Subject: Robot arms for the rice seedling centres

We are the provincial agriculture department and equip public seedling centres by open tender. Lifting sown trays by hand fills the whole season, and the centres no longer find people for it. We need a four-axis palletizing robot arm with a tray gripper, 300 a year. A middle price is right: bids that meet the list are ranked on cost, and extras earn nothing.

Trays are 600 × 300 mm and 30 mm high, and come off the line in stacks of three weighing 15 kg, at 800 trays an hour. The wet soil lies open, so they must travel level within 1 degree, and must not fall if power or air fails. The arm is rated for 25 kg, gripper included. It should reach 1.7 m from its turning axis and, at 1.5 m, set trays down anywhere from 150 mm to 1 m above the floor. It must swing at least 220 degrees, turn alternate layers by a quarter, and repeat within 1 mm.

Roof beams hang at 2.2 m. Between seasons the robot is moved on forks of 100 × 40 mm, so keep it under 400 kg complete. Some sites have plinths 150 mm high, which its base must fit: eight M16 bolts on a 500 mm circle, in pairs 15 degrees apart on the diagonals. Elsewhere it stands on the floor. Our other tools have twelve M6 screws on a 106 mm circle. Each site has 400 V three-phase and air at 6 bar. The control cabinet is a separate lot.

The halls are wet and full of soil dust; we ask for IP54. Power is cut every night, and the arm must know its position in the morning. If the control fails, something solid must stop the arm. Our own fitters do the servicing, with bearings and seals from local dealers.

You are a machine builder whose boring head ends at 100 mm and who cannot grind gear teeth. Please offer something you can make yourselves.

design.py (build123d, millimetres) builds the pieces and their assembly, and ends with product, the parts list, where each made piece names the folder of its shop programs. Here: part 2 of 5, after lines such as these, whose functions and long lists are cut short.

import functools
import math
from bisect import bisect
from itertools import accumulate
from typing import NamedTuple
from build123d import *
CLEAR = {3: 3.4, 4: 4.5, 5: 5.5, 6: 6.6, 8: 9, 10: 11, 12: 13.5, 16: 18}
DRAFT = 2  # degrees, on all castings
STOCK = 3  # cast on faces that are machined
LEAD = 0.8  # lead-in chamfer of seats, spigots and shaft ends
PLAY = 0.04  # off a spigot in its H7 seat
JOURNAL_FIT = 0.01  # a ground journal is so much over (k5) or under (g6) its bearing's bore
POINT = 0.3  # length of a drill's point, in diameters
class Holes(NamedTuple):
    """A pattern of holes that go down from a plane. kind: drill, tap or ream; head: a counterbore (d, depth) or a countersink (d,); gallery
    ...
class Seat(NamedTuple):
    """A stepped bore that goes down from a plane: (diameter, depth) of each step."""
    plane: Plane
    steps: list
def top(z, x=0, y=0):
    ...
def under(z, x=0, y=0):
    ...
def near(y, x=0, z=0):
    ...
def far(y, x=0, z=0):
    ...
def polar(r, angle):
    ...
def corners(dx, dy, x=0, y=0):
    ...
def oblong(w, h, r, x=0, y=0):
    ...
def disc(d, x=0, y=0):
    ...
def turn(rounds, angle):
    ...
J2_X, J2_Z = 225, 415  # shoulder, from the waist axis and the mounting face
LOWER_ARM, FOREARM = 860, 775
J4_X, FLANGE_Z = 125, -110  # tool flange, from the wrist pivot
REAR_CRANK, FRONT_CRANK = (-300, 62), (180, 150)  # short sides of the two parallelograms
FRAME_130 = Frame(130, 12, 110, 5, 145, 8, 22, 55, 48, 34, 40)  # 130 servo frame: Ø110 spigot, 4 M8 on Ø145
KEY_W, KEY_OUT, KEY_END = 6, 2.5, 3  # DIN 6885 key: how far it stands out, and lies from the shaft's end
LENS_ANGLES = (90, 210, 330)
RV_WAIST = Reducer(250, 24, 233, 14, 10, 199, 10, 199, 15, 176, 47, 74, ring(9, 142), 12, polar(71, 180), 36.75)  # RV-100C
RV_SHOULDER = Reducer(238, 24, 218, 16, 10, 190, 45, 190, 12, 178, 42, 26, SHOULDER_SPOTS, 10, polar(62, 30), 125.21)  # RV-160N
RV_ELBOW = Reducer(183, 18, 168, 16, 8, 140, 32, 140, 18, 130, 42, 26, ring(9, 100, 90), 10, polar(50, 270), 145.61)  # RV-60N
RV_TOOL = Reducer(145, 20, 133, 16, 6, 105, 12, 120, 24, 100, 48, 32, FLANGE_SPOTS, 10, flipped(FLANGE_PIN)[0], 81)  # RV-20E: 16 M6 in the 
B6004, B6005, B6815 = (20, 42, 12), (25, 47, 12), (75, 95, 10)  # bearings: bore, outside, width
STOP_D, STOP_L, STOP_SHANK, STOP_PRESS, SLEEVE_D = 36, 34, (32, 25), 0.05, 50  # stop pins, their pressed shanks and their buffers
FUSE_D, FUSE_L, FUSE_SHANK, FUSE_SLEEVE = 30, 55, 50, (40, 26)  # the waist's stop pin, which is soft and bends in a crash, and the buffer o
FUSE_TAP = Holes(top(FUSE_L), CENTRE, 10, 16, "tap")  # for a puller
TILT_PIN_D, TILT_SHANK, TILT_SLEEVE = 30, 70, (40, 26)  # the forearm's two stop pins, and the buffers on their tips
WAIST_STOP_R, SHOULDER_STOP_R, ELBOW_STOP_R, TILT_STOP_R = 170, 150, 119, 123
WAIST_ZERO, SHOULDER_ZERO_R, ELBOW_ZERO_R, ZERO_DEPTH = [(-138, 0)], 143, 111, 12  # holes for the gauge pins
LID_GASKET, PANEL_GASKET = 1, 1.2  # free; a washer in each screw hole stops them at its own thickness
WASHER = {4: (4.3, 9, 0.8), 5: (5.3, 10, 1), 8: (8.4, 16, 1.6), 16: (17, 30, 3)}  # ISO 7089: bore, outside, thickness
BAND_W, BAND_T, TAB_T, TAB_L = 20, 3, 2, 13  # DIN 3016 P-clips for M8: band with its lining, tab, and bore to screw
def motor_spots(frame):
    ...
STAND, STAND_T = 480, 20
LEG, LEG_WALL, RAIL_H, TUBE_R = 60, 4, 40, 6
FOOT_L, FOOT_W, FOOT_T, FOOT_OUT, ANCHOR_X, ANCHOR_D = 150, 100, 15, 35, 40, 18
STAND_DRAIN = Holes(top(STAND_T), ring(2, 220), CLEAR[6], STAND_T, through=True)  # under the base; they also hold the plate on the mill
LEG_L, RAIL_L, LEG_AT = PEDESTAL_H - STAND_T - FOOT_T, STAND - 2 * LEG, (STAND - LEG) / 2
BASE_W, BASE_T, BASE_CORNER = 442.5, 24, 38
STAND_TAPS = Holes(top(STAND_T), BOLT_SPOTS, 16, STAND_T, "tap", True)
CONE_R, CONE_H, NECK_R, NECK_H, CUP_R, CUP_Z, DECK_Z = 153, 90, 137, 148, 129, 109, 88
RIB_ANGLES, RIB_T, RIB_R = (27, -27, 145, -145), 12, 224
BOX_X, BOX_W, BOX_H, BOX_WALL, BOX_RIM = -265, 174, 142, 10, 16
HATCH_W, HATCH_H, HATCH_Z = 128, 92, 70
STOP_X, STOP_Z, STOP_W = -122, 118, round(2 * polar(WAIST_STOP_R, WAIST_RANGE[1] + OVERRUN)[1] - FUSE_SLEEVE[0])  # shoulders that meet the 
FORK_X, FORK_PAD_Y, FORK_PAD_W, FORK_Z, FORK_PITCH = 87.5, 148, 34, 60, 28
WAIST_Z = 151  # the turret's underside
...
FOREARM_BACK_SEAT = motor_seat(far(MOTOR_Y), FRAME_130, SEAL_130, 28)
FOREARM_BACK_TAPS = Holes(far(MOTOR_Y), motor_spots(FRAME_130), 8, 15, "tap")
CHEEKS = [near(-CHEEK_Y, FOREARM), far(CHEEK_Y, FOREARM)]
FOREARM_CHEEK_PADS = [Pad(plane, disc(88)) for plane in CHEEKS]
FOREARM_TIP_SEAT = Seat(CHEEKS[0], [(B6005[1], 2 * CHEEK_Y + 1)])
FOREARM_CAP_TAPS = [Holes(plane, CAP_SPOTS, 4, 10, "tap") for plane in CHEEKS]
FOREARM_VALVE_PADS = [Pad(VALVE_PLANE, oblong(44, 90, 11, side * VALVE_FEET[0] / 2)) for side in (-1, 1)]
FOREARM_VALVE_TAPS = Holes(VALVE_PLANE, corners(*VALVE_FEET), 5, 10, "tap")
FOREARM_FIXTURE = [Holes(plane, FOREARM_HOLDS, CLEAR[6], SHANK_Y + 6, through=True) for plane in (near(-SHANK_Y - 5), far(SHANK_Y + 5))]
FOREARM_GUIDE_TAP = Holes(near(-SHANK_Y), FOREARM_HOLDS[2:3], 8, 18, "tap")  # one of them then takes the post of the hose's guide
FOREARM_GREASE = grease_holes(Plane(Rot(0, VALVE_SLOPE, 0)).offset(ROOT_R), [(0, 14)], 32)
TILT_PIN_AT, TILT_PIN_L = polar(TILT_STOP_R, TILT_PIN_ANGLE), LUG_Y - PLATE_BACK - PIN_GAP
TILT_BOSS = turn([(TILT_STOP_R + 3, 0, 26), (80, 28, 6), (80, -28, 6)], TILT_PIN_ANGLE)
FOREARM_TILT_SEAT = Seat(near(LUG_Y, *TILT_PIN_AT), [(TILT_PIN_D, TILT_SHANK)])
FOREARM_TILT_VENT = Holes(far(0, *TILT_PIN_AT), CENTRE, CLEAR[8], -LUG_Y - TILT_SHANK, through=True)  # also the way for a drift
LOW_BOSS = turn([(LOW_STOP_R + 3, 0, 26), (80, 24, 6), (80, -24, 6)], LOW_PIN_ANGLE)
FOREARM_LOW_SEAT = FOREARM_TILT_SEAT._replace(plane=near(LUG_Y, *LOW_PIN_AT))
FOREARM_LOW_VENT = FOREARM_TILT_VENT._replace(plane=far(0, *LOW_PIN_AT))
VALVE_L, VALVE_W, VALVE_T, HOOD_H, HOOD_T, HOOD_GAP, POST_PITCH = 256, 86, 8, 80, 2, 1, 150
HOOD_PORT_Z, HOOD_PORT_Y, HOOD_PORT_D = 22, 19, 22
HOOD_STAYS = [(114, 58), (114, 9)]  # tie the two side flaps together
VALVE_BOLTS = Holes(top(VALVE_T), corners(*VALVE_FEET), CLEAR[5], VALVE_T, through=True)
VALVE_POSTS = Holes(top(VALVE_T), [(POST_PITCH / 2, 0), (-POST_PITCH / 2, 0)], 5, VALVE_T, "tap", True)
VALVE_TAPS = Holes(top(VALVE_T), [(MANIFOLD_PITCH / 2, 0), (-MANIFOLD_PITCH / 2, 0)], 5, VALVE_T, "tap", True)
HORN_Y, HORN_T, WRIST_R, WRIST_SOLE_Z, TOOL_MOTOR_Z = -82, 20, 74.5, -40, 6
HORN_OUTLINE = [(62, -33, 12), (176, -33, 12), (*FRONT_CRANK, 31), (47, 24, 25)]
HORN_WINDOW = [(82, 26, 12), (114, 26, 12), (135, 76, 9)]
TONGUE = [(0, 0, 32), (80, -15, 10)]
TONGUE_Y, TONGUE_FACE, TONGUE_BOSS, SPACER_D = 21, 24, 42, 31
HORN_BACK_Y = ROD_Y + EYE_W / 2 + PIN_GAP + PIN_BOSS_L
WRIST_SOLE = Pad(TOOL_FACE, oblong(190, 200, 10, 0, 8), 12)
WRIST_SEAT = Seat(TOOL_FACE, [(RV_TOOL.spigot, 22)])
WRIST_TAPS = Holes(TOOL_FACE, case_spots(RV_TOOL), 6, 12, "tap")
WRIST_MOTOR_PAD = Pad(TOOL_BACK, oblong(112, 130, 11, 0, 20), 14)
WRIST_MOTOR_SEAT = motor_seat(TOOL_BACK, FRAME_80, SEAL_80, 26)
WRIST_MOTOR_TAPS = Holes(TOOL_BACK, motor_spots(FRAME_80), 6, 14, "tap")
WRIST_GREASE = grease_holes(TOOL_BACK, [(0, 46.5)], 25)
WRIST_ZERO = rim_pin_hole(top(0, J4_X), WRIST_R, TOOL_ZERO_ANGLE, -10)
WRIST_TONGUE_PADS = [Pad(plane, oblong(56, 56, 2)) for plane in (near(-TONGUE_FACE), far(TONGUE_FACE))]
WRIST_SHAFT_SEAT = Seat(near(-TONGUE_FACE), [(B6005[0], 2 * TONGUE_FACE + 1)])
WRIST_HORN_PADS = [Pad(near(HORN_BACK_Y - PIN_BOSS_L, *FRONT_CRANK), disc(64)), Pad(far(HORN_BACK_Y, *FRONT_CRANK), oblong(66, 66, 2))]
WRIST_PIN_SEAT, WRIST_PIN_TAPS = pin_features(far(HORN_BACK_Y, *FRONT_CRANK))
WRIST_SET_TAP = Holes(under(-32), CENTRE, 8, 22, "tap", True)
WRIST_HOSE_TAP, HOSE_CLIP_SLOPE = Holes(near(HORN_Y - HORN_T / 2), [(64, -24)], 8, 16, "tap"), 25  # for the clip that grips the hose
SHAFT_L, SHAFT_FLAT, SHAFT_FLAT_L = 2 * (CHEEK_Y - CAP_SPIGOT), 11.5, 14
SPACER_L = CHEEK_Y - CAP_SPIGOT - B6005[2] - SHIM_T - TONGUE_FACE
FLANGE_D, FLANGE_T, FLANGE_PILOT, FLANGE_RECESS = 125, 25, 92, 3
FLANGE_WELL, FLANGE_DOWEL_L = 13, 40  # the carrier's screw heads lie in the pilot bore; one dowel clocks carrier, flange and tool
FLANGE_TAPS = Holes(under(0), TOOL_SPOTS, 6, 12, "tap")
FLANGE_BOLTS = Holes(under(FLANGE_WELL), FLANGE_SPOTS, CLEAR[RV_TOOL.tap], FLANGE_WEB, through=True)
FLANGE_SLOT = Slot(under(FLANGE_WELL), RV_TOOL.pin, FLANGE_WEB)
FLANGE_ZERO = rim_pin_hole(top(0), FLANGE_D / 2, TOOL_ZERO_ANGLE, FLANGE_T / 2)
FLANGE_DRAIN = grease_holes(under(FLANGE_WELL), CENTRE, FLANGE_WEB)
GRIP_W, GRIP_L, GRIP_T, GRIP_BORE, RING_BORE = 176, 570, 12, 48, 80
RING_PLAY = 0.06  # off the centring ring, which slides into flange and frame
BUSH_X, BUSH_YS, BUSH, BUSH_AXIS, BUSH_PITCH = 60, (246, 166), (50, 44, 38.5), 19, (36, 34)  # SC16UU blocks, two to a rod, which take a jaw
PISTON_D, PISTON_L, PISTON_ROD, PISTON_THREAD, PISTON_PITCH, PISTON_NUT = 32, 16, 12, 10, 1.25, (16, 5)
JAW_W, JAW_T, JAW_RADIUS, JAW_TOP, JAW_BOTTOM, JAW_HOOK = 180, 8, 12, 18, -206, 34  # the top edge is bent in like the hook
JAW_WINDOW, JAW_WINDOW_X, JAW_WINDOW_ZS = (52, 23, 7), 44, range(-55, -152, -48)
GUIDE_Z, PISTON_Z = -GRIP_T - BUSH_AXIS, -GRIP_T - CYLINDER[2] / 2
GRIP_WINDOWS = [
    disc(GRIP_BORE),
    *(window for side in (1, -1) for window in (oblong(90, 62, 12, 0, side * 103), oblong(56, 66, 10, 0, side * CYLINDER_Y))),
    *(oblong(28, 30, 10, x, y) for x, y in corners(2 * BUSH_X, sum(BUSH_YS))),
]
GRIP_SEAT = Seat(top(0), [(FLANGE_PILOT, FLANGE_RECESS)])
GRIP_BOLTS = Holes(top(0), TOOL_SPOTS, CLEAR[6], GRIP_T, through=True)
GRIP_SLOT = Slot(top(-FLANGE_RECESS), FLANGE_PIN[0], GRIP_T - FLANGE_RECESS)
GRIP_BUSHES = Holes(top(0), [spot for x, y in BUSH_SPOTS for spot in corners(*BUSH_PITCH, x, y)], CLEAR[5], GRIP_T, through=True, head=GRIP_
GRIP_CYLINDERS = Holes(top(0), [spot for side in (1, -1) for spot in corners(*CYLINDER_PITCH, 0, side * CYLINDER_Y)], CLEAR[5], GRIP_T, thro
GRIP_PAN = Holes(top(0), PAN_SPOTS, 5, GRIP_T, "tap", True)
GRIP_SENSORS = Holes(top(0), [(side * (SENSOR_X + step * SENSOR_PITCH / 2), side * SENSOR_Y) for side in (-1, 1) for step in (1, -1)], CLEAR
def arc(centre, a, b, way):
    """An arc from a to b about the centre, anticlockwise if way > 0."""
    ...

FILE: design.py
def belt(rounds, grow=0.0):
    """The outline that runs anticlockwise round circles (x, y, r). A bare number is the radius of an arc from one to the next, negative if hollow."""
    circles = [(Vector(c[0], c[1]), c[2] + grow, after) for c, after in zip(rounds, [*rounds[1:], None]) if isinstance(c, tuple)]
    if len(circles) == 1:
        return Wire.make_circle(circles[0][1], Plane(circles[0][0]))
    spans = []
    for (a, ra, after), (b, rb, _) in zip(circles, circles[1:] + circles[:1]):
        apart, heading = (b - a).length, math.degrees(math.atan2(b.Y - a.Y, b.X - a.X))
        if isinstance(after, (int, float)):
            radius = after + grow
            to_a, to_b = abs(radius - ra), abs(radius - rb)
            aside = math.degrees(math.acos((to_a**2 + apart**2 - to_b**2) / (2 * to_a * apart)))
            centre = a + Vector(*polar(to_a, heading + math.copysign(aside, radius)))
            start, end = centre + (a - centre) * (radius / (radius - ra)), centre + (b - centre) * (radius / (radius - rb))
            spans.append((start, end, arc(centre, start, end, radius)))
        else:
            out = Vector(*polar(1, heading + math.degrees(math.asin((ra - rb) / apart)) - 90))
            spans.append((a + out * ra, b + out * rb, Edge.make_line(a + out * ra, b + out * rb)))
    edges = []
    for (centre, r, _), before, span in zip(circles, spans[-1:] + spans[:-1], spans):
        edges += [arc(centre, before[1], span[0], r), span[2]] if (before[1] - span[0]).length > 1e-6 else [span[2]]
    return Wire(edges)


def rounded_polygon(points):
    """A closed outline through points (x, y), or (x, y, r) for a rounded corner."""
    stops = []
    for before, here, after in zip(points[-1:] + points[:-1], points, points[1:] + points[:1]):
        corner = Vector(here[:2])
        if len(here) == 2:
            stops.append((corner, corner, None))
            continue
        back, on = (Vector(before[:2]) - corner).normalized(), (Vector(after[:2]) - corner).normalized()
        half = math.acos(back.dot(on)) / 2
        a, b = corner + back * (here[2] / math.tan(half)), corner + on * (here[2] / math.tan(half))
        stops.append((a, b, Edge.make_three_point_arc(a, corner + (back + on).normalized() * (here[2] / math.sin(half) - here[2]), b)))
    return Wire([edge for (_, b, bend), (a, _, _) in zip(stops, stops[1:] + stops[:1]) for edge in (bend, Edge.make_line(b, a)) if edge])


def sketch(rounds, plane=Plane.XY):
    return plane * Face(belt(rounds))


def spun(profile, plane=Plane.XY):
    """A profile of (r, z) turned about the plane's z."""
    return plane * Solid.revolve(Plane.XZ * Face(rounded_polygon(profile)), 360, Axis.Z)


def round_bar(d, z0, z1, bore=0, plane=Plane.XY):
    return spun([(bore / 2, z0), (d / 2, z0), (d / 2, z1), (bore / 2, z1)], plane)


def slab(plane, rounds, up, down=0, edge=0, draft=DRAFT):
    """A cast body on an outline, drafted up and down from the plane, its outer rims rounded by edge. A negative draft gives a window's shape."""
    levels = sorted({-down, 0, up})
    solid = Solid.make_loft([Pos(0, 0, z) * belt(rounds, -abs(z) * math.tan(math.radians(draft))) for z in levels], ruled=True)
    if edge:
        solid = solid.fillet(edge, [e for z in levels if z for e in solid.edges().filter_by_position(Axis.Z, z - 0.01, z + 0.01)])
    return plane * solid


def boss(plane, d, height, edge=0, foot=3):
    """A round cast boss on the plane, drafted, with a fillet at its foot."""
    r, crown = d / 2, d / 2 - height * math.tan(math.radians(DRAFT))
    return spun([(0, -1), (r + foot + 0.3, -1), (r + foot + 0.3, 0), (r, 0, foot), (crown, height, edge) if edge else (crown, height), (0, height)], plane)


def cut_holes(*patterns):
    for holes in patterns:
        r, core, above = holes.d / 2, holes.core / 2, 1.5
        mouth = [(r, above)]
        if len(holes.head) == 2:
            mouth = [(holes.head[0] / 2, above), (holes.head[0] / 2, -holes.head[1]), (r, -holes.head[1])]
        elif holes.head:
            mouth = [(holes.head[0] / 2 + above, above), (r, r - holes.head[0] / 2)]
        if holes.through:
            foot = [(r, -holes.depth - 0.5), (0, -holes.depth - 0.5)]
        else:
            foot = [(r, -holes.depth), *([(core, -holes.depth), (core, -holes.drilled)] if core < r else []), (0, -holes.drilled - POINT * holes.core)]
        tool = spun([(0, above), *mouth, *foot])
        add([place * tool for place in holes.places()], mode=Mode.SUBTRACT)


def cut_seats(*seats):
    for seat in seats:
        profile, level = [(0, 2 * STOCK), (seat.steps[0][0] / 2 + LEAD, 2 * STOCK)], 0
        for d, depth in seat.steps:
            profile += [(d / 2 + LEAD, -level), (d / 2, -level - LEAD), (d / 2, -depth)]
            level = depth
        add(spun([*profile, (0, -level)], seat.plane), mode=Mode.SUBTRACT)


def cut_pads(*pads):
    for pad in pads:
        extrude(sketch(pad.rounds, pad.plane), pad.height, dir=pad.plane.z_dir, mode=Mode.SUBTRACT)


def cut_slots(*slots):
    for slot in slots:
        extrude(sketch(slot.rounds, slot.plane), slot.depth, dir=-slot.plane.z_dir, mode=Mode.SUBTRACT)


def blend(part, radius=4):
    """Fillets the corners that the last feature made."""
    fillet(part.edges(Select.NEW), radius)


def gear_outline(teeth):
    """An involute spur gear, 20 degrees, with a tooth on +x."""
    pitch = MODULE * teeth / 2
    base, tip, root = pitch * math.cos(math.radians(20)), pitch + MODULE, pitch - 1.25 * MODULE
    involute = lambda r: math.tan(angle := math.acos(min(base / r, 1))) - angle
    half = lambda r: math.degrees((math.pi * MODULE / 2 - BACKLASH) / (2 * pitch) + involute(pitch) - involute(r))
    foot, edges = max(base, root + 0.3 * MODULE), []
    for k in range(teeth):
        at = lambda r, side, step=0: Vector(*polar(r, 360 * (k + step) / teeth + side * half(r)))
        edges += [Edge.make_three_point_arc(at(foot, -1), at(pitch, -1), at(tip, -1)), Edge.make_line(at(tip, -1), at(tip, 1))]
        edges += [Edge.make_three_point_arc(at(tip, 1), at(pitch, 1), at(foot, 1)), Edge.make_three_point_arc(at(foot, 1), at(root, 0, 0.5), at(foot, -1, 1))]
    return Face(Wire(edges))


def section(x, y0, y1, z0, z1, n, mid, slope, side):
    """The outline across X at x: y0 to y1 wide at height mid, z0 to z1 high. n: 2 an ellipse, 3 full, 6 nearly square; (above, below) if they differ. Both halves lean in from mid by slope, the draft."""
    y, half, edges = (y0 + y1) / 2, (y1 - y0) / 2, []
    for high, power in zip((z1 - mid, z0 - mid), n if isinstance(n, tuple) else (n, n)):
        if abs(high) < 1e-6:
            edges.append(Edge.make_line((x, y1, mid), (x, y0, mid)))
            continue
        lean = min(slope * abs(high), 0.6 * half)
        turns = [k * math.pi / 400 for k in range(401)]
        rise = [abs(math.sin(t)) ** (2 / power) if 0 < k < 400 else 0 for k, t in enumerate(turns)]
        fine = [Vector(x, y + (half - lean * r) * math.copysign(abs(math.cos(t)) ** (2 / power), math.cos(t)), mid + high * r) for t, r in zip(turns, rise)]
        run = [0, *accumulate((b - a).length for a, b in zip(fine, fine[1:]))]
        spots = [(bisect(run, s := run[-1] * k / 12) - 1, s) for k in range(1, 12)]
        points = [fine[0], *(fine[i] + (fine[i + 1] - fine[i]) * ((s - run[i]) / (run[i + 1] - run[i])) for i, s in spots), fine[-1]]
        ways = [Vector(0, -lean, way * high).normalized() * (run[-1] / 12) for way in (1, -1)]
        edges.append(Edge.make_spline(points, ways, parameters=list(range(13)), scale=False))
    return Wire([edges[side < 0], Edge.make_line((x, y0, mid), (x, y1, mid))] if side else edges)


def rounded(s, depth, how):
    """Rows that close the end s over depth: a "dome", a barrel about "y" or "z" (which narrows at its tip, for draft), or "flat" with an edge of that radius."""
    x, y0, y1, z0, z1, n, mid = s
    y, out = (y0 + y1) / 2, []
    for f in (0.12, 0.2, 0.3, 0.4, 0.5, 0.6, 0.7, 0.8, 0.87, 0.93, 0.97, 0.99, 1):
        fy, fz = {"dome": (f, f), "y": (1, f), "z": (f, 1 - (1 - f) ** 4 * 1.3), "flat": (1, 1)}[how]
        edge = abs(depth) * (1 - f) * (how == "flat")
        out.append((x + depth * (1 - math.sqrt(1 - f * f)), y + (y0 - y) * fy + edge, y + (y1 - y) * fy - edge, mid + (z0 - mid) * fz + edge, mid + (z1 - mid) * fz - edge, n, mid))
    return out


def even(rows):
    """Rows at even steps, on curves that pass through the given ones and never overshoot them: a loft through uneven sections bulges."""
    flat = [(*r[:5], *(r[5] if isinstance(r[5], tuple) else (r[5], r[5])), r[6]) for r in rows]
    steps = [math.hypot(b[0] - a[0], max(abs(v - u) for u, v in zip(a[1:5], b[1:5]))) for a, b in zip(flat, flat[1:])]
    rates = [[(v - u) / h for u, v in zip(a, b)] for a, b, h in zip(flat, flat[1:], steps)]
    slopes = [rates[0], *([2 * p * q / (p + q) if p * q > 0 else 0 for p, q in zip(a, b)] for a, b in zip(rates, rates[1:])), rates[-1]]
    out, count = [], min(max(round(sum(steps) / 15), 20), 40)
    for i in range(count):
        s, k = i * sum(steps) / (count - 1), 0
        while k < len(steps) - 1 and s > steps[k]:
            s, k = s - steps[k], k + 1
        t, h = s / steps[k], steps[k]
        r = [(1 + 2 * t) * (1 - t) ** 2 * a + t * (1 - t) ** 2 * h * p + t * t * (3 - 2 * t) * b + t * t * (t - 1) * h * q for a, b, p, q in zip(flat[k], flat[k + 1], slopes[k], slopes[k + 1])]
        out.append((*r[:5], (r[5], r[6]), r[7]))
    return out


def laid(rows, wall, start, end, past):
    rows = [(*r[:5], r[5] if len(r) > 5 else 2.5, r[6] if len(r) > 6 else (r[3] + r[4]) / 2) for r in rows]
    if wall:
        slope = lambda k, i: (rows[min(k + 1, len(rows) - 1)][i] - rows[max(k - 1, 0)][i]) / (rows[min(k + 1, len(rows) - 1)][0] - rows[max(k - 1, 0)][0])
        rows = [(r[0], *(r[i] + wall * math.hypot(1, slope(k, i)) * (1 if i % 2 else -1) for i in range(1, 5)), *r[5:]) for k, r in enumerate(rows)]
    for way, how in ((1, start), (-1, end)):
        first, rest = (rows[0], rows[1:]) if way > 0 else (rows[-1], rows[-2::-1])
        first = (first[0] + way * (wall if how else -past * bool(wall)), *first[1:])
        rows = ((rounded(first, way * max(how[0] - wall, 1), how[1]) if how else [first]) + rest)[::way]
    return even(rows)


def body(rows, wall=0.0, start=None, end=None, side=0, past=1.0, draft=1.5, at=Plane.XY):
    """A smooth solid along X through rows (x, y0, y1, z0, z1, n, mid); n and mid may be left off; mid = z0 (a flat bottom) is for solid bodies with square or dome ends only.
    start, end: (depth, "dome", "y", "z" or "flat") closes that end inside the first or last x, round or with an edge radius, and the next row lies further in than depth; None cuts it square and leaves it open.
    With wall: the room inside, which runs past an open end. side: 1 or -1 gives only what lies above or below mid; a room then reaches 1 past it, so that a half shell is the one less the other. at: where X, Y and Z lie."""
    rows = [(*r[:6], r[6] - side * bool(wall)) for r in laid(rows, wall, start, end, past)]
    near = [(rows[max(k - 1, 0)], rows[min(k + 1, len(rows) - 1)]) for k in range(len(rows))]
    steep = [min(math.hypot(1, max(abs(b[1] - a[1]), abs(b[2] - a[2])) / (b[0] - a[0])), 4) for a, b in near]
    return Solid.make_loft([at * section(*r, math.tan(math.radians(draft)) * s, side) for r, s in zip(rows, steep)])


# ================================================================ castings
@functools.cache
def base_casting():
    half, cut = BASE_W / 2 - 12, BASE_W / 2 - BASE_CORNER - 5
    plate = [c for k in range(4) for c in turn([(half, cut, 12), (cut, half, 12)], 90 * k)]
    with BuildPart() as part:
        add(slab(top(-STOCK), plate, BASE_T + STOCK, edge=4))
        add(spun([(0, 10), (CONE_R + 10, 10), (CONE_R + 10, BASE_T), (CONE_R, BASE_T, 8), (NECK_R + 1, CONE_H, 20), (NECK_R - 0.5, NECK_H + STOCK), (0, NECK_H + STOCK)]))
        for angle in RIB_ANGLES:
            with BuildPart(mode=Mode.PRIVATE) as rib:
                add(slab(top(BASE_T - 4), oblong(RIB_R - 110, RIB_T + 3, 6, (RIB_R + 110) / 2), CONE_H - BASE_T + 4))
                split(bisect_by=Plane((RIB_R, 0, BASE_T + 2), z_dir=(CONE_H - BASE_T - 6, 0, RIB_R - NECK_R)), keep=Keep.BOTTOM)
            add(rib.part, rotation=(0, 0, angle))
            blend(part)
        # connector box, and its shoulders that stop the waist
        add(slab(top(-STOCK), oblong(180, BOX_W + 6, 10, BOX_X - 5.5 + 90), BOX_H + STOCK, edge=5, draft=1.2))
        add(slab(top(BASE_T - 4), oblong(64, STOP_W + 4, 10, STOP_X), STOP_Z - BASE_T + 4, edge=5, draft=1.5))
        add(boss(top(BOX_H, *WAIST_ZERO[0]), 22, NECK_H + STOCK - BOX_H))
        for x, y in corners(2 * FORK_X, 2 * (FORK_PAD_Y + STOCK + 2 - 35)):
            add(slab(top(BASE_T - 4), oblong(FORK_PAD_W + 3, 70, 6, x, y), CONE_H - BASE_T + 6, edge=4, draft=1.5))
        # cup for the reducer
        add(spun([(0, CUP_Z), (CUP_R - 1.5, CUP_Z, 4), (CUP_R, NECK_H + 2 * STOCK), (0, NECK_H + 2 * STOCK)]), mode=Mode.SUBTRACT)
    return part.part


@functools.cache
def base_room():
    """The cable room under the deck and in the connector box."""
    inside, roof = BOX_X + BOX_RIM, BOX_H - BOX_WALL
    side = [(inside, BOX_WALL, 6), (-100, BOX_WALL, 6), (-100, 80, 6), (-150, 98, 10), (-150, roof, 6), (inside, roof, 6)]
    with BuildPart() as part:
        add(spun([(0, -2 * STOCK), (144, -2 * STOCK), (142, BASE_T), (124, 97, 6), (104, 97, 6), (92, DECK_Z - STOCK, 6), (84, DECK_Z - STOCK), (0, DECK_Z - STOCK)]))
        box = extrude(Plane.XZ * Face(rounded_polygon(side)), LOOM_POST_Y, both=True, mode=Mode.PRIVATE).solid()
        add(box.fillet(4, [edge for face in box.faces().filter_by(Axis.Y) for edge in face.edges()]))
        extrude(sketch(oblong(HATCH_W, HATCH_H, 10), HATCH.offset(12)), BOX_RIM + 14, dir=-HATCH.z_dir)
        add(spun([(0, DECK_Z - 10), (23, DECK_Z - 10), (23, CUP_Z + 2), (0, CUP_Z + 2)]))
        # rib round the grease drain, and boss for the earth
        add(slab(under(DRAIN_Z + 8), turn(oblong(60, 24, 6, 116), -DRAIN_ANGLE), 19, edge=4), mode=Mode.SUBTRACT)
        add(boss(Plane(BASE_EARTH.places(-EARTH_BOSS[1])[0]), *EARTH_BOSS, foot=2), mode=Mode.SUBTRACT)
    return part.part


def make_base():
    with BuildPart() as part:
        add(base_casting())
        add(base_room(), mode=Mode.SUBTRACT)
        cut_pads(BASE_SOLE, BASE_RIM, BASE_HATCH)
        cut_pads(*BASE_FORK_PADS)
        cut_holes(*BASE_FORK_TAPS)
        cut_seats(BASE_SEAT)
        cut_holes(BASE_BOLTS, BASE_DOWELS, BASE_CARRIER, BASE_JACKS, BASE_HATCH_TAPS)
        cut_slots(BASE_SLOT)
        cut_holes(BASE_ZERO, BASE_SUMP, BASE_DRAIN, BASE_EARTH, BASE_LOOM)
    return part.part


def rim_lug(foot, rounds, face_d):
    """A lug that grows from the plane foot out of a drum's rim, and stands past the drum's face and the reducer's flange."""
    with BuildPart(mode=Mode.PRIVATE) as lug:
        add(slab(foot, rounds, foot.origin.Y - LUG_Y, draft=1.5))
        add(slab(foot.offset(foot.origin.Y - JOINT_Y + STOCK), disc(face_d + 2), 40, draft=-DRAFT), mode=Mode.SUBTRACT)
    return lug.part


def stop_lug(foot, angle, width, face_d, stop_r):
    inner, outer = face_d / 2 - 12, stop_r + LUG_OVER
    return rim_lug(foot, turn(oblong(outer - inner, width + 4, 6, (inner + outer) / 2), angle), face_d)


@functools.cache
def turret_casting():
    face, back, sole = -JOINT_Y + STOCK, MOTOR_Y + STOCK, WAIST_Z - STOCK
    with BuildPart() as motor_boss:
        x, y = WAIST_MOTOR
        extrude(sketch([(x, y, WAIST_BOSS_R), (x, 0, WAIST_BOSS_R + 4)], top(160)), 100)
        taper = [(0, 166), (y + 90, 172), (y + 90, WAIST_MOTOR_Z + 2.5), (0, WAIST_MOTOR_Z + 7)]
        extrude(Plane.YZ * Face(rounded_polygon(taper)), 200, both=True, mode=Mode.INTERSECT)
    with BuildPart() as nose:
        extrude(sketch(NOSE, top(sole)), NOSE_H + 2 * STOCK)
        add(spun([(0, sole), (120, sole), (120, WAIST_Z + NOSE_H - 6), (0, WAIST_Z + NOSE_H + 1)], top(0, WAIST_STOP_R)), mode=Mode.INTERSECT)
        fillet(nose.faces().filter_by(GeomType.CONE)[0].outer_wire().edges().filter_by(lambda edge: edge.geom_type != GeomType.LINE), 4)
    with BuildPart() as part:
        add(spun([(0, sole), (SKIRT_R, sole), (SKIRT_R, SKIRT_Z, 5), (STEP_R + 1, SKIRT_Z + 3.5, 4), (STEP_R - 1, STEP_Z, 4), (0, ROOF_Z + 4)]))
        # nose for the waist's stop pin
        add(nose.part)
        blend(part)
        add(slab(Plane.XZ, UPRIGHT, -WALL_NEAR, WALL_FAR, edge=7, draft=1.5))
        add(spun([(0, face), (DRUM_R - 4, face), (DRUM_R - 3, 20), (0, 20)], near(0, J2_X, J2_Z)))
        add(spun([(0, back), (MOTOR_BOSS / 2, back), (MOTOR_BOSS / 2 + 1, WALL_FAR, 4), (MOTOR_BOSS / 2 + 7, WALL_FAR), (MOTOR_BOSS / 2 + 7, 10), (0, 10)], far(0, J2_X, J2_Z)))
        add(motor_boss.part)
        add(slab(near(WALL_NEAR + 10), oblong(76, 66, 8, *BRACKET_AT), WALL_NEAR + 10 - BRACKET_Y + STOCK))
        blend(part)
        add(slab(near(WALL_NEAR + 10), oblong(OUTLET[0] + 1, OUTLET[1] + 1, 6, *OUTLET_AT), WALL_NEAR + 10 - JOINT_Y + STOCK))
        for angle, y in zip(SHOULDER_LUGS, SHOULDER_LUG_YS):
            add(stop_lug(near(y, J2_X, J2_Z), angle, SHOULDER_LUG_W, DRUM_FACE_D, SHOULDER_STOP_R))
    return part.part

@functools.cache
def turret_rooms():
    """The waist's gear room, the cable room with its windows, and the shoulder's grease room."""
    waist, drum = RV_WAIST.spigot / 2 - STOCK, RV_SHOULDER.spigot / 2 - STOCK
    with BuildPart() as gears:
        add(spun([(0, WAIST_Z - 14), (waist, WAIST_Z - 14), (waist, GEAR_ROOM_Z), (139, GEAR_ROOM_Z, 4), (139, 205, 4), (112, 207, 4), (108, 226, 6), (66, 228, 6), (58, CEILING_Z), (24, CEILING_Z), (24, ROOF_Z + 12), (0, ROOF_Z + 12)]))
        for spot in motor_spots(FRAME_130):
            add(spun([(0, CEILING_Z + 2), (11, CEILING_Z + 2, 4), (13, 235), (0, 235)], WAIST_FACE.offset(-WAIST_MOTOR_Z).shift_origin(Vector(*WAIST_MOTOR) + Vector(*spot))), mode=Mode.SUBTRACT)
        for spot in TURRET_FIXTURE.spots + WAIST_ZERO:
            add(round_bar(20, GEAR_ROOM_Z - 1, CEILING_Z, plane=top(0, *spot)), mode=Mode.SUBTRACT)
        add(spun([(0, GEAR_ROOM_Z + 1), (58, GEAR_ROOM_Z + 1, 6), (58, 224, 6), (0, 224)], top(0, *WAIST_MOTOR)))
    with BuildPart() as cables:
        add(slab(Plane.XZ, UPRIGHT_ROOM, -WALL_NEAR - TURRET_WALL, WALL_FAR - TURRET_WALL, edge=4, draft=0.5))
        for window in (ARCH, SIDE_ARCH):
            add(slab(near(WALL_NEAR + 14), window, 40))
        add(slab(far(WALL_FAR - 14), [(x, -z, r) for x, z, r in FAR_WINDOW[::-1]], 40))
        rise = WALL_FAR - TURRET_WALL - LOOM_CLIP.origin.Y
        add(boss(LOOM_CLIP.offset(-rise), BAND_W + 2, rise, foot=2), mode=Mode.SUBTRACT)
    with BuildPart() as grease:
        add(spun([(0, JOINT_Y - 10), (drum, JOINT_Y - 10), (drum, -33), (119, -30, 5), (119, 23, 5), (18, 23), (18, MOTOR_Y + 10), (0, MOTOR_Y + 10)], far(0, J2_X, J2_Z)))
    return gears.part, cables.part, grease.part


def make_turret():
    with BuildPart() as part:
        add(turret_casting())
        for room in turret_rooms():
            add(room, mode=Mode.SUBTRACT)
        cut_pads(TURRET_SOLE, TURRET_LEDGE, TURRET_MOTOR_PAD, TURRET_DRUM_PAD, TURRET_BRACKET_PAD, TURRET_OUTLET_PAD, TURRET_BACK_PAD)
        cut_seats(TURRET_WAIST_SEAT, TURRET_SUN_SEAT, TURRET_PINION_SEAT, TURRET_DRUM_SEAT, TURRET_BACK_SEAT, TURRET_STOP_SEAT)
        cut_holes(TURRET_WAIST_TAPS, TURRET_MOTOR_TAPS, TURRET_GREASE, TURRET_DRUM_TAPS, TURRET_FIXTURE)
        cut_holes(TURRET_BRACKET_TAPS, TURRET_BRACKET_DOWELS, TURRET_OUTLET, TURRET_OUTLET_TAPS, TURRET_BACK_TAPS, TURRET_BACK_GREASE)
        cut_holes(*TURRET_WAIST_ZERO, *TURRET_SHOULDER_ZERO, TURRET_STOP_VENT, TURRET_LOOM_TAP, TURRET_DRAIN)
    return part.part


@functools.cache
def rod_bracket_casting():
    with BuildPart() as part:
        add(slab(near(BRACKET_Y + STOCK), BRACKET_OUTLINE, BRACKET_T + STOCK, edge=4))
        add(slab(near(BRACKET_Y - 20), disc(48, *REAR_PIVOT), PIN_BOSS_L - 20 + STOCK))
        blend(part, 2)
    return part.part


def make_rod_bracket():
    with BuildPart() as part:
        add(rod_bracket_casting())
        cut_pads(BRACKET_BACK, BRACKET_BOSS)
        cut_seats(BRACKET_PIN_SEAT)
        cut_holes(BRACKET_PIN_TAPS, BRACKET_BOLTS, BRACKET_PINS)
    return part.part


ALONG_ARM = Plane((0, 0, 0), (0, 0, 1), (0, -1, 0))


@functools.cache
def lower_arm_casting():
    with BuildPart() as part:
        add(body(ARM_ROWS, start=(FOOT_R, "z"), end=(HEAD_R, "z"), draft=DRAFT, at=ALONG_ARM))
        for (z0, y0), (z1, y1) in (FOOT_SLANT, HEAD_SLANT):
            slope = (y1 - y0) / (z1 - z0)
            split(bisect_by=Plane((0, y0, z0), z_dir=(0, -1, slope)), keep=Keep.BOTTOM)
        # pads for the two carriers and their stop pins
        height = ARM_BACK + STOCK - ARM_PARTING - 5
        for z, r, stop in ((0, 98, SHOULDER_STOP_R), (LOWER_ARM, 74, LOWER_ARM - ELBOW_STOP_R)):
            add(slab(far(ARM_PARTING + 5), [(0, -z, r), -50, (0, -stop, SLEEVE_D / 2 + 3), -50], height, draft=5))
            blend(part, 2)
    return part.part


@functools.cache
def lower_arm_room():
    """The two scoops, and the hollow between them that the conduit runs through."""
    with BuildPart() as part:
        add(body([(160, -92, 92, *ARM_ROWS[2][3:]), *ARM_ROWS[3:7]], ARM_WALL, past=-18, at=ALONG_ARM))
        for rounds, floor in ((FOOT_SCOOP, FOOT_FLOOR), (HEAD_SCOOP, HEAD_FLOOR)):
            scoop = slab(near(floor), rounds, floor - ARM_FRONT + 24, draft=1.5)
            add(scoop.fillet(5, scoop.edges().group_by(Axis.Y)[-1]))
        for z, floor in ((125, FOOT_FLOOR), (655, HEAD_FLOOR)):
            extrude(sketch(oblong(PASSAGE_W, floor - PASSAGE_Y, 9, 0, (floor + PASSAGE_Y) / 2), top(z)), 68)
        for z, reach in SCOOP_POCKETS:
            add(slab(Plane.YZ, oblong(32, 58, 15, -151, z), reach, reach, edge=5))
        for angle in LENS_ANGLES:
            add(slab(near(FOOT_FLOOR + 1), turn(oblong(100, SCOOP_RIB[0], 3, 60), angle + 60), SCOOP_RIB[1] + 1, edge=2), mode=Mode.SUBTRACT)
        add(boss(near(HEAD_FLOOR, z=LOWER_ARM), *SCOOP_RING, foot=2), mode=Mode.SUBTRACT)
        add(spun([(0, -2), (22, -2), (19, 5, 2), (0, 5)], near(FOOT_FLOOR)), mode=Mode.SUBTRACT)
    return part.part


def make_lower_arm():
    with BuildPart() as part:
        add(lower_arm_casting())
        add(lower_arm_room(), mode=Mode.SUBTRACT)
        cut_pads(ARM_FOOT_PAD, ARM_HEAD_PAD, *ARM_LENSES, *ARM_CLAMP_PADS, ARM_EARTH_PAD)
        cut_seats(ARM_FOOT_SEAT, ARM_HEAD_SEAT, ARM_STUB_SEAT, *ARM_STOP_SEATS)
        cut_holes(ARM_FIXTURE, ARM_FOOT_BOLTS, ARM_GREASE, ARM_HEAD_BOLTS, *ARM_CLAMP_TAPS)
        cut_slots(*ARM_SLOTS)
        cut_holes(*ARM_ZEROS, ARM_SUMP, ARM_DRAIN, ARM_EARTH)
    return part.part


@functools.cache
def elbow_plate_casting():
    parting, face = near(PLATE_BACK), PLATE_BACK - PLATE_FACE + STOCK
    with BuildPart() as part:
        add(slab(parting, PLATE_OUTLINE, PLATE_T))
        for window in PLATE_WINDOWS:
            add(slab(parting, window, PLATE_T, draft=-2 * DRAFT), mode=Mode.SUBTRACT)
        fillet(part.faces().sort_by(Axis.Y)[0].edges(), 2)
        for at in (REAR_CRANK, FRONT_CRANK):
            add(slab(parting, disc(PIN_FLANGE + 1, *at), face))
            add(boss(far(PLATE_BACK, *at), PIN_FLANGE - 6, PIN_BOSS_L + 2 * STOCK - face))
        add(slab(parting, disc(2 * HUB_R - 2), face))
        add(boss(far(PLATE_BACK), 2 * HUB_R - 8, HUB_BACK - PLATE_BACK, 3))
        for r, width, angle in ((TILT_STOP_R, PLATE_LUG_W, PLATE_LUG_ANGLE), (LOW_STOP_R, LOW_LUG_W, LOW_LUG_ANGLE)):
            add(slab(parting.offset(1), turn(oblong(PLATE_LUG_L, width, 6, r), angle), 0, HUB_BACK - PLATE_BACK + 1, edge=2))
            blend(part, 3)
    return part.part


def make_elbow_plate():
    with BuildPart() as part:
        add(elbow_plate_casting())
        cut_pads(*PLATE_PADS, *PLATE_BACK_PADS)
        cut_seats(PLATE_SEAT, *[seat for seat, _ in PLATE_PINS])
        cut_holes(PLATE_TOOLING, PLATE_CAP_TAPS, *[taps for _, taps in PLATE_PINS])
    return part.part


@functools.cache
def forearm_casting():
    with BuildPart() as part:
        add(body(FOREARM_ROWS, draft=DRAFT, at=Plane.XZ))
        add(slab(Plane.XZ, disc(2 * ROOT_R), STOCK - JOINT_Y, MOTOR_Y + STOCK, draft=1.5))
        blend(part, 10)
        add(slab(Plane.XZ, disc(2 * TIP_R, FOREARM), CHEEK_Y + STOCK, CHEEK_Y + STOCK, draft=1.5))
        blend(part)
        for plane, lid in LID_PLANES:
            add(slab(plane.offset(-9), oblong(lid[1] + 2, lid[2] + 2, 7), 9 + STOCK, draft=4))
            blend(part, 2)
        for side in (-1, 1):
            foot = Plane(VALVE_PLANE.location * Pos(side * VALVE_FEET[0] / 2, 0, 0) * Rot(90, 0, 0))
            add(slab(foot, oblong(26, 22, 4, 0, STOCK + 0.5 - 11), 32, 32))
            blend(part)
        for angle, y in zip(ELBOW_LUGS, ELBOW_LUG_YS):
            add(stop_lug(near(y), angle, ELBOW_LUG_W, 2 * ROOT_R, ELBOW_STOP_R))
        for rounds in (TILT_BOSS, LOW_BOSS):
            add(rim_lug(near(0), rounds, 2 * ROOT_R))
    return part.part


@functools.cache
def forearm_rooms():
    """The cable room with its four windows and the bosses for their screws, the elbow's grease room and the fork's slot."""
    bore = RV_ELBOW.spigot / 2 - STOCK
    with BuildPart() as cables:
        add(body(FOREARM_ROWS[1:5], FOREARM_WALL, past=-4, at=Plane.XZ))
        for plane, lid in LID_PLANES:
            add(slab(plane.offset(-16), lid_window(lid), 40, draft=1.5))
            add([slab(plane.offset(-8), disc(12, *spot), 0, 8, edge=2) for spot in lid_spots(lid)], mode=Mode.SUBTRACT)
    with BuildPart() as grease:
        add(spun([(0, JOINT_Y - 10), (bore, JOINT_Y - 10), (bore, -31), (80, -27, 4), (80, 20, 4), (74, 25), (18, 25), (18, MOTOR_Y + 10), (0, MOTOR_Y + 10)], far(0)))
    with BuildPart() as slot:
        add(slab(Plane.XZ, oblong(130, 120, 12, SLOT_X + 65), SLOT_Y, SLOT_Y, edge=7))
    return cables.part, grease.part, slot.part


def make_forearm():
    with BuildPart() as part:
        add(forearm_casting())
        for room in forearm_rooms():
            add(room, mode=Mode.SUBTRACT)
        cut_pads(FOREARM_ROOT_PAD, FOREARM_BACK_PAD, *FOREARM_LID_PADS, *FOREARM_CHEEK_PADS, *FOREARM_VALVE_PADS)
        cut_seats(FOREARM_ROOT_SEAT, FOREARM_BACK_SEAT, FOREARM_TIP_SEAT, Seat(CHEEKS[1], [(B6005[1], 2)]))
        cut_holes(FOREARM_ROOT_TAPS, FOREARM_BACK_TAPS, *FOREARM_LID_TAPS, *FOREARM_CAP_TAPS, FOREARM_VALVE_TAPS, FOREARM_GREASE, *FOREARM_FIXTURE, *FOREARM_ZERO)
        cut_seats(FOREARM_TILT_SEAT, FOREARM_LOW_SEAT)
        cut_holes(FOREARM_GUIDE_TAP, FOREARM_TILT_VENT, FOREARM_LOW_VENT)
    return part.part


@functools.cache
def wrist_casting():
    parting = near(HORN_Y)
    with BuildPart() as pot:
        extrude(sketch([(J4_X, 0, WRIST_R), (J4_X, HORN_Y, WRIST_R + 1.6)], top(-60)), 90)
        taper = [(HORN_Y, WRIST_SOLE_Z - 6), (WRIST_R + 1, WRIST_SOLE_Z - 2), (WRIST_R + 1, TOOL_MOTOR_Z + 2), (HORN_Y, TOOL_MOTOR_Z + 6)]
        extrude(Plane.YZ * Face(rounded_polygon(taper)), 300, both=True, mode=Mode.INTERSECT)
    with BuildPart() as part:
        add(slab(parting, HORN_OUTLINE, HORN_T / 2, HORN_T / 2, edge=4))
        add(slab(parting, HORN_WINDOW, HORN_T, HORN_T, draft=-2 * DRAFT), mode=Mode.SUBTRACT)
        add(slab(parting, disc(50, *FRONT_CRANK), HORN_Y - HORN_BACK_Y + PIN_BOSS_L + STOCK))
        blend(part)
        add(slab(parting, disc(PIN_FLANGE + 2, *FRONT_CRANK), 0, HORN_BACK_Y - HORN_Y + STOCK))
        blend(part, 2)
        add(pot.part)
        add(slab(near(-TONGUE_Y), [(x, z, r + 1) for x, z, r in TONGUE], 0, 2 * TONGUE_Y))
        for plane in (near(-TONGUE_Y), far(TONGUE_Y)):
            add(boss(plane, TONGUE_BOSS, TONGUE_FACE - TONGUE_Y + 2, foot=2))
    return part.part


def make_wrist():
    with BuildPart() as part:
        add(wrist_casting())
        cut_pads(WRIST_SOLE, WRIST_MOTOR_PAD, *WRIST_TONGUE_PADS, *WRIST_HORN_PADS)
        cut_seats(WRIST_SEAT, WRIST_MOTOR_SEAT, WRIST_SHAFT_SEAT, WRIST_PIN_SEAT)
        cut_holes(WRIST_TAPS, WRIST_MOTOR_TAPS, WRIST_GREASE, WRIST_PIN_TAPS, WRIST_SET_TAP, WRIST_ZERO, WRIST_HOSE_TAP)
    return part.part


# ================================================================ pedestal and fork pockets
def box_section(w, h, wall, plane):
    return sketch(oblong(w, h, TUBE_R), plane) - sketch(oblong(w - 2 * wall, h - 2 * wall, TUBE_R - wall), plane)


def pedestal_top_sketch():
    return sketch(oblong(STAND, STAND, TUBE_R))


def make_pedestal_top():
    with BuildPart() as part:
        extrude(pedestal_top_sketch(), STAND_T)
        cut_holes(STAND_TAPS, STAND_DRAIN)
    return part.part


def make_pedestal_leg():
    with BuildPart() as part:
        extrude(box_section(LEG, LEG, LEG_WALL, Plane.XY), LEG_L)
    return part.part


def make_pedestal_rail():
    with BuildPart() as part:
        extrude(box_section(LEG, RAIL_H, LEG_WALL, Plane.YZ), RAIL_L / 2, both=True)
    return part.part


def pedestal_foot_sketch():
    return sketch(oblong(FOOT_L, FOOT_W, 8)) - sketch(disc(ANCHOR_D, ANCHOR_X))


def make_pedestal_foot():
    with BuildPart() as part:
        extrude(pedestal_foot_sketch(), FOOT_T)
    return part.part


def make_fork_tube():
    with BuildPart() as part:
        extrude(box_section(POCKET_W, POCKET_H, POCKET_WALL, Plane.YZ), POCKET_L / 2, both=True)
        cut_holes(POCKET_BOLTS, POCKET_PORTS, POCKET_EYE)
    return part.part


def make_fork_arm():
    with BuildPart() as part:
        Box(ARM_T, ARM_L, ARM_H, align=(Align.CENTER, Align.MAX, Align.CENTER))
        cut_holes(ARM_BORES, ARM_TAPS)
    return part.part


def make_fork_deck():
    x, z, t = POCKET_L / 2, POCKET_H / 2, DECK_T
    outside = [(x, z - DECK_FLAP), (x, z, 2 * t), (-x, z, 2 * t), (-x, z - DECK_FLAP)]
    inside = [(t - x, z - DECK_FLAP), (t - x, z - t, t), (x - t, z - t, t), (x - t, z - DECK_FLAP)]
    with BuildPart() as part:
        extrude(near(DECK_L - ARM_L) * Face(rounded_polygon(outside + inside)), DECK_L, dir=(0, -1, 0))
        with BuildSketch(Plane.YZ):
            with Locations((-DECK_SCREW, DECK_PITCH / 2), (-DECK_SCREW, -DECK_PITCH / 2)):
                Circle(CLEAR[6] / 2)
        extrude(amount=POCKET_L, both=True, mode=Mode.SUBTRACT)
    return part.part


# ================================================================ plates, gaskets and board
def pierced(rounds, spots, d, *windows):
    return sketch(rounds) - [sketch(opening) for opening in (*[disc(d, *spot) for spot in spots], *windows)]


def connector_plate_sketch():
    return pierced(oblong(PANEL_W, PANEL_H, 6), HATCH_SPOTS, CLEAR[5], oblong(*INLET_CUT, 2, *INLET_AT))


def make_connector_plate():
    with BuildPart() as part:
        extrude(connector_plate_sketch(), PANEL_T)
        cut_holes(PANEL_INLET, PANEL_BOARD, PANEL_EARTH, PANEL_AIR)
    return part.part


def connector_gasket_sketch():
    return pierced(oblong(PANEL_W, PANEL_H, 6), HATCH_SPOTS, WASHER[5][1], oblong(HATCH_W, HATCH_H, 10))


def make_connector_gasket():
    with BuildPart() as part:
        extrude(connector_gasket_sketch(), PANEL_GASKET)
    return part.part


def make_battery_board():
    with BuildPart() as part:
        extrude(pierced(oblong(BOARD_W, BOARD_H, 3), corners(*BOARD_PITCH), 3.2, *(disc(PEG_D, *spot) for spot in HOLDER_PEGS)), BOARD_T)
    return part.part


def outlet_plate_sketch():
    return pierced(oblong(*OUTLET, 5), OUTLET_SPOTS, CLEAR[4])


def make_outlet_plate():
    with BuildPart() as part:
        extrude(outlet_plate_sketch(), OUTLET_T)
        cut_holes(OUTLET_PORT)
    return part.part

def lid_sketch(lid):
    return pierced(oblong(lid[1], lid[2], 5), lid_spots(lid), CLEAR[4])


def gasket_sketch(lid):
    return pierced(oblong(lid[1], lid[2], 5), lid_spots(lid), WASHER[4][1], lid_window(lid))


def make_root_lid():
    with BuildPart() as part:
        extrude(lid_sketch(ROOT_LID), LID_T)
        cut_holes(ROOT_LID_PORT, ROOT_LID_SPARE)
    return part.part


def make_tip_lid():
    with BuildPart() as part:
        extrude(lid_sketch(TIP_LID), LID_T)
        cut_holes(TIP_LID_PORTS)
    return part.part


def make_root_gasket():
    with BuildPart() as part:
        extrude(gasket_sketch(ROOT_LID), LID_GASKET)
    return part.part


def make_tip_gasket():
    with BuildPart() as part:
        extrude(gasket_sketch(TIP_LID), LID_GASKET)
    return part.part


def make_clamp_shelf():
    t, tongue = SHELF_T, Vector(*polar(SHELF_L + CLAMP[1] / 2, SHELF_ANGLE))
    tip = Vector(SHELF_KNEE, t) + tongue
    under_tip, under_knee = tip + Vector(*polar(t, SHELF_ANGLE - 90)), SHELF_KNEE + t * math.tan(math.radians(SHELF_ANGLE / 2))
    side = [(-SHELF_HEEL, 0), (under_knee, 0, 2 * t), (under_tip.X, under_tip.Y), (tip.X, tip.Y), (SHELF_KNEE, t, t), (-SHELF_HEEL, t)]
    with BuildPart() as part:
        extrude(Plane.YZ * Face(rounded_polygon(side)), SHELF_W / 2, both=True)
        cut_holes(*(Holes(plane, CLAMP_SPOTS, CLEAR[5], t, through=True) for plane in (top(t), SHELF_TOP)))
    return part.part


def cable_bung_sketch():
    w, h, r = WINDOW
    holes = [sketch(disc(d - BUNG_GRIP, x, y)) for x, y, d in BUNG_WAYS]
    slits = [Face(Wire.make_polygon(corners(w / 2, BUNG_SLIT, x + math.copysign(w / 4, x), y))) for x, y, _ in BUNG_WAYS]
    return sketch(oblong(w + 2 * BUNG_OVER, h + 2 * BUNG_OVER, r + BUNG_OVER)) - holes - slits


def make_cable_bung():
    with BuildPart() as part:
        extrude(cable_bung_sketch(), BUNG_T)
    return part.part


# ================================================================ turned pieces
def broken(points, c=0.5):
    """A profile of (r, z) in which each point (r, z, True) is chamfered."""
    out = []
    for before, here, after in zip(points[-1:] + points[:-1], points, points[1:] + points[:1]):
        corner = Vector(here[:2])
        out += [tuple(corner + (Vector(to[:2]) - corner).normalized() * c)[:2] for to in (before, after)] if len(here) == 3 else [here]
    return out


def make_cable_tube():
    r, bore, collar = TUBE_D / 2, TUBE_BORE / 2, TUBE_COLLAR / 2
    seat, tip = r + TUBE_PRESS / 2, [(r, TUBE_TOP - TUBE_TAPER[1]), (r - TUBE_TAPER[0], TUBE_TOP), (bore + 0.5, TUBE_TOP), (bore, TUBE_TOP - 0.5)]
    with BuildPart() as part:
        add(spun(broken([(bore, DECK_Z + 1, True), (seat, DECK_Z + 1, True), (seat, CARRIER_Z), (collar, CARRIER_Z), (collar, CARRIER_Z + 4), (r, CARRIER_Z + 4), *tip], 1)))
    return part.part


def make_tube_liner():
    bore, r, head, crown = LINER_BORE / 2, (TUBE_BORE + LINER_PRESS) / 2, LINER_HEAD[0] / 2, TUBE_TOP + LINER_HEAD[1]
    with BuildPart() as part:
        add(spun([(bore, LINER_Z, 1.5), (r - 0.5, LINER_Z), (r, LINER_Z + 2), (r, TUBE_TOP), (head, TUBE_TOP), (head, crown, 0.8), (bore, crown, LINER_FLARE)]))
    return part.part


def make_centre_wheel():
    with BuildPart() as part:
        extrude(gear_outline(WHEEL_TEETH), WHEEL_T)
        cut_seats(Seat(under(0), [(WHEEL_BORE, WHEEL_T + 1)]))
        cut_holes(WHEEL_BOLTS)
    return part.part


def cut_keyway(shaft, z0, z1):
    with BuildPart(mode=Mode.PRIVATE) as slot:
        with Locations((0, 0, z0)):
            Box(shaft / 2 + KEYWAY, KEY_W, z1 - z0, align=(Align.MIN, Align.CENTER, Align.MIN))
    add(slot.part, mode=Mode.SUBTRACT)


def make_waist_pinion():
    with BuildPart() as part:
        extrude(gear_outline(PINION_TEETH), PINION_T)
        add(spun(broken([(0, PINION_T), (PINION_HUB / 2, PINION_T), (PINION_HUB / 2, PINION_L, True), (0, PINION_L)])))
        cut_seats(Seat(top(PINION_L), [(FRAME_130.shaft, PINION_L + 1)]))
        cut_keyway(FRAME_130.shaft, 0, PINION_L)
        cut_holes(PINION_TAP)
    return part.part


def make_elbow_stub():
    flange, neck, shoulder, journal = (STUB_FLANGE - PLAY) / 2, STUB_NECK / 2, STUB_SHOULDER / 2, (B6005[0] - JOURNAL_FIT) / 2
    neck_z, seat_z = ARM_SEAT_Y - STUB_NECK_Y, ARM_SEAT_Y - STUB_SEAT_Y
    profile = broken([(0, 0), (flange, 0, True), (flange, STUB_FLANGE_T, True), (neck, STUB_FLANGE_T)], LEAD)[:-1] + [(neck, STUB_FLANGE_T, 4)]
    profile += broken([(neck, STUB_FLANGE_T), (neck, neck_z, True), (shoulder, neck_z), (shoulder, seat_z), (journal, seat_z), (journal, STUB_L, True), (0, STUB_L)], LEAD)[1:]
    with BuildPart() as part:
        add(spun(profile))
        cut_holes(STUB_BOLTS, STUB_TAP)
    return part.part


def make_rod_pin():
    flange, shank, journal, end = PIN_FLANGE / 2, (PIN_D - PLAY) / 2, (B6004[0] - JOURNAL_FIT) / 2, -PIN_SHOULDER - JOURNAL_L
    with BuildPart() as part:
        add(spun(broken([(0, end), (journal, end, True), (journal, -PIN_SHOULDER), (shank, -PIN_SHOULDER, True), (shank, 0), (flange, 0), (flange, PIN_FLANGE_T, True), (0, PIN_FLANGE_T)])))
        cut_holes(PIN_BOLTS, PIN_TAP)
    return part.part


def make_bearing_cap():
    spigot, room = (B6005[1] - PLAY) / 2, CAP_BORE / 2
    floor = CAP_ROOM - CAP_SPIGOT
    with BuildPart() as part:
        add(spun(broken([(0, floor), (room, floor), (room, -CAP_SPIGOT), (spigot, -CAP_SPIGOT, True), (spigot, 0), (CAP_D / 2, 0), (CAP_D / 2, CAP_T, True), (0, CAP_T)])))
        cut_holes(CAP_BOLTS)
    return part.part


def make_wrist_shaft():
    r, half = (B6005[0] + JOURNAL_FIT) / 2, SHAFT_L / 2
    with BuildPart() as part:
        add(spun(broken([(0, -half), (r, -half, True), (r, half, True), (0, half)], LEAD)))
        with Locations((0, -SHAFT_FLAT, 0)):
            Box(2 * r, r, SHAFT_FLAT_L, align=(Align.CENTER, Align.MAX, Align.CENTER), mode=Mode.SUBTRACT)
    return part.part


def spacer_profile(length):
    bore, r = B6005[0] / 2 + 0.05, SPACER_D / 2
    return broken([(bore, 0), (r, 0), (r, length, True), (bore, length, True)], 0.3)


def make_wrist_spacer():
    with BuildPart() as part:
        add(spun(spacer_profile(SPACER_L)))
    return part.part


def make_hub_spacer():
    with BuildPart() as part:
        add(spun(spacer_profile(HUB_SPACER_L)))
    return part.part


def make_stop_pin():
    r, shank, foot = STOP_D / 2, (STOP_SHANK[0] + STOP_PRESS) / 2, -STOP_SHANK[1]
    with BuildPart() as part:
        add(spun(broken([(0, foot), (shank, foot, True), (shank, 0), (r, 0), (r, STOP_L, True), (0, STOP_L)], 1)))
    return part.part


def make_waist_stop_pin():
    r = (FUSE_D + STOP_PRESS) / 2
    with BuildPart() as part:  # without a shoulder or notch, so that it bends and doesn't break
        add(spun(broken([(0, -FUSE_SHANK), (r, -FUSE_SHANK, True), (r, FUSE_L, True), (0, FUSE_L)], 1)))
        cut_holes(FUSE_TAP)
    return part.part


def make_tilt_stop_pin():
    r = (TILT_PIN_D + STOP_PRESS) / 2
    with BuildPart() as part:
        add(spun(broken([(0, -TILT_SHANK), (r, -TILT_SHANK, True), (r, TILT_PIN_L, True), (0, TILT_PIN_L)], 1)))
    return part.part


def eye_outline():
    """Ball head, blend and shank of a rod eye, as (along, radius): the edges from the shank's end to the crown."""
    r, shank, blend_r = EYE_D / 2, EYE_SHANK / 2, 8
    centre = Vector(math.sqrt((r + blend_r) ** 2 - (shank + blend_r) ** 2), shank + blend_r)
    neck, waist = Vector(centre.X, shank), centre * (r / (r + blend_r))
    points = [(EYE_L, 0), (EYE_L, shank - 1), (EYE_L - 1, shank), neck]
    return [*(Edge.make_line(a, b) for a, b in zip(points, points[1:])), arc(centre, neck, waist, -1), arc(Vector(), waist, Vector(*polar(r, 150)), 1)]


def eye_blank():
    outline = eye_outline()
    crown = outline[-1] @ 1
    with BuildPart() as part:
        revolve(Face(Wire([*outline, Edge.make_line(crown, (crown.X, 0)), Edge.make_line((crown.X, 0), (EYE_L, 0))])), Axis.X)
    return part.part


def make_rod_eye():
    with BuildPart() as part:
        add(eye_blank())
        Box(3 * EYE_L, 2 * EYE_D, EYE_W, mode=Mode.INTERSECT)
        cut_seats(EYE_SEAT)
        with Locations((0, 0, CLIP_Z - CLIP_GROOVE / 2)):
            Cylinder(CLIP_D / 2, CLIP_GROOVE, mode=Mode.SUBTRACT)
        cut_holes(EYE_TAP)
    return part.part


def make_left_rod_eye():
    """The same eye, tapped left-handed."""
    return make_rod_eye()


def make_rod_nipple():
    r, thread, relief, spigot = ROD_D / 2, ROD_THREAD / 2, ROD_RELIEF[0] / 2, NIPPLE_SPIGOT[0] / 2
    collar, end = ROD_THREAD_L + ROD_RELIEF[1], NIPPLE_L + NIPPLE_SPIGOT[1]
    rim, neck = NIPPLE_COLLAR[0] / 2, collar + NIPPLE_COLLAR[1]
    threaded = [(0, 0), (thread, 0, True), (thread, ROD_THREAD_L), (relief, ROD_THREAD_L), (relief, collar)]
    with BuildPart() as part:
        add(spun(broken([*threaded, (rim, collar), (rim, neck, True), (r, neck), (r, NIPPLE_L), (spigot, NIPPLE_L), (spigot, end, True), (0, end)], 1)))
    return part.part


def make_left_rod_nipple():
    """The same nipple with a left-hand thread, and two flats on its collar."""
    with BuildPart() as part:
        add(make_rod_nipple())
        Box(2 * NIPPLE_COLLAR[0], NIPPLE_FLATS, 3 * NIPPLE_L, mode=Mode.INTERSECT)
    return part.part


def make_rear_rod():
    with BuildPart() as part:
        add(round_bar(ROD_D, 0, REAR_TUBE_L, ROD_BORE))
    return part.part


def make_upper_rod():
    with BuildPart() as part:
        add(round_bar(ROD_D, 0, UPPER_TUBE_L, ROD_BORE))
    return part.part


def make_tool_flange():
    with BuildPart() as part:
        add(spun(broken([(0, 0), (FLANGE_D / 2, 0, True), (FLANGE_D / 2, FLANGE_T, True), (0, FLANGE_T)], LEAD)))
        cut_seats(Seat(under(0), [(FLANGE_PILOT, FLANGE_WELL)]), Seat(top(FLANGE_T), [(RV_TOOL.carrier, FLANGE_RECESS)]))
        cut_slots(FLANGE_SLOT)
        cut_holes(FLANGE_TAPS, FLANGE_BOLTS, FLANGE_ZERO, FLANGE_DRAIN)
    return part.part


def make_centring_ring():
    bore, r, height = RING_BORE / 2, (FLANGE_PILOT - RING_PLAY) / 2, 2 * FLANGE_RECESS - 0.5
    with BuildPart() as part:
        add(spun(broken([(bore, 0), (r, 0, True), (r, height, True), (bore, height)])))
    return part.part


# ================================================================ valve box and gripper
def valve_plate_sketch():
    return sketch(oblong(VALVE_L, VALVE_W, 4))


def make_valve_plate():
    with BuildPart() as part:
        extrude(valve_plate_sketch(), VALVE_T)
        cut_holes(VALVE_BOLTS, VALVE_POSTS, VALVE_TAPS)
    return part.part


def make_valve_hood():
    t, z = HOOD_T, HOOD_H
    with BuildPart() as part:
        for plane, span, width in ((Plane.XZ, VALVE_L / 2, VALVE_W / 2), (Plane.YZ, VALVE_W / 2, VALVE_L / 2)):
            outside = [(span, 0), (span, z, 2 * t), (-span, z, 2 * t), (-span, 0)]
            inside = [(t - span, 0), (t - span, z - t, t), (span - t, z - t, t), (span - t, 0)]
            extrude(plane * Face(rounded_polygon(outside + inside)), width - 2 * t, both=True)
        cut_holes(Holes(top(z), VALVE_POSTS.spots, CLEAR[5], t, through=True))
        cut_holes(Holes(Plane.YZ.offset(VALVE_L / 2), [(HOOD_PORT_Y, HOOD_PORT_Z), (-HOOD_PORT_Y, HOOD_PORT_Z)], HOOD_PORT_D, t, through=True))
        cut_holes(Holes(Plane.YZ.offset(t - VALVE_L / 2), [(0, HOOD_PORT_Z)], HOOD_PORT_D, t, through=True))
        cut_holes(Holes(near(-VALVE_W / 2), HOOD_STAYS, CLEAR[5], VALVE_W, through=True))
    return part.part


def gripper_frame_sketch():
    return pierced(oblong(GRIP_W, GRIP_L, 8), [], 0, *GRIP_WINDOWS)


def make_gripper_frame():
    with BuildPart() as part:
        extrude(gripper_frame_sketch(), GRIP_T, dir=(0, 0, -1))
        cut_seats(GRIP_SEAT)
        cut_slots(GRIP_SLOT)
        cut_holes(GRIP_BOLTS, GRIP_BUSHES, GRIP_CYLINDERS, GRIP_PAN, GRIP_SENSORS)
    return part.part


def jaw_openings():
    windows = [oblong(*JAW_WINDOW, side * JAW_WINDOW_X, z) for side in (1, -1) for z in JAW_WINDOW_ZS]
    return [*windows, disc(CLEAR[8], BUSH_X, GUIDE_Z), disc(CLEAR[8], -BUSH_X, GUIDE_Z), disc(CLEAR[PISTON_THREAD], 0, PISTON_Z)]


def make_jaw():
    t, r = JAW_T, JAW_RADIUS
    outside = [(JAW_HOOK, JAW_TOP), (-t, JAW_TOP, r + t), (-t, JAW_BOTTOM, r + t), (JAW_HOOK, JAW_BOTTOM)]
    inside = [(JAW_HOOK, JAW_BOTTOM + t), (0, JAW_BOTTOM + t, r), (0, JAW_TOP - t, r), (JAW_HOOK, JAW_TOP - t)]
    with BuildPart() as part:
        extrude(Plane.YZ * Face(rounded_polygon(outside + inside)), JAW_W / 2, both=True)
        for opening in jaw_openings():
            extrude(sketch(opening, Plane.XZ), t, mode=Mode.SUBTRACT, dir=(0, -1, 0))
    return part.part
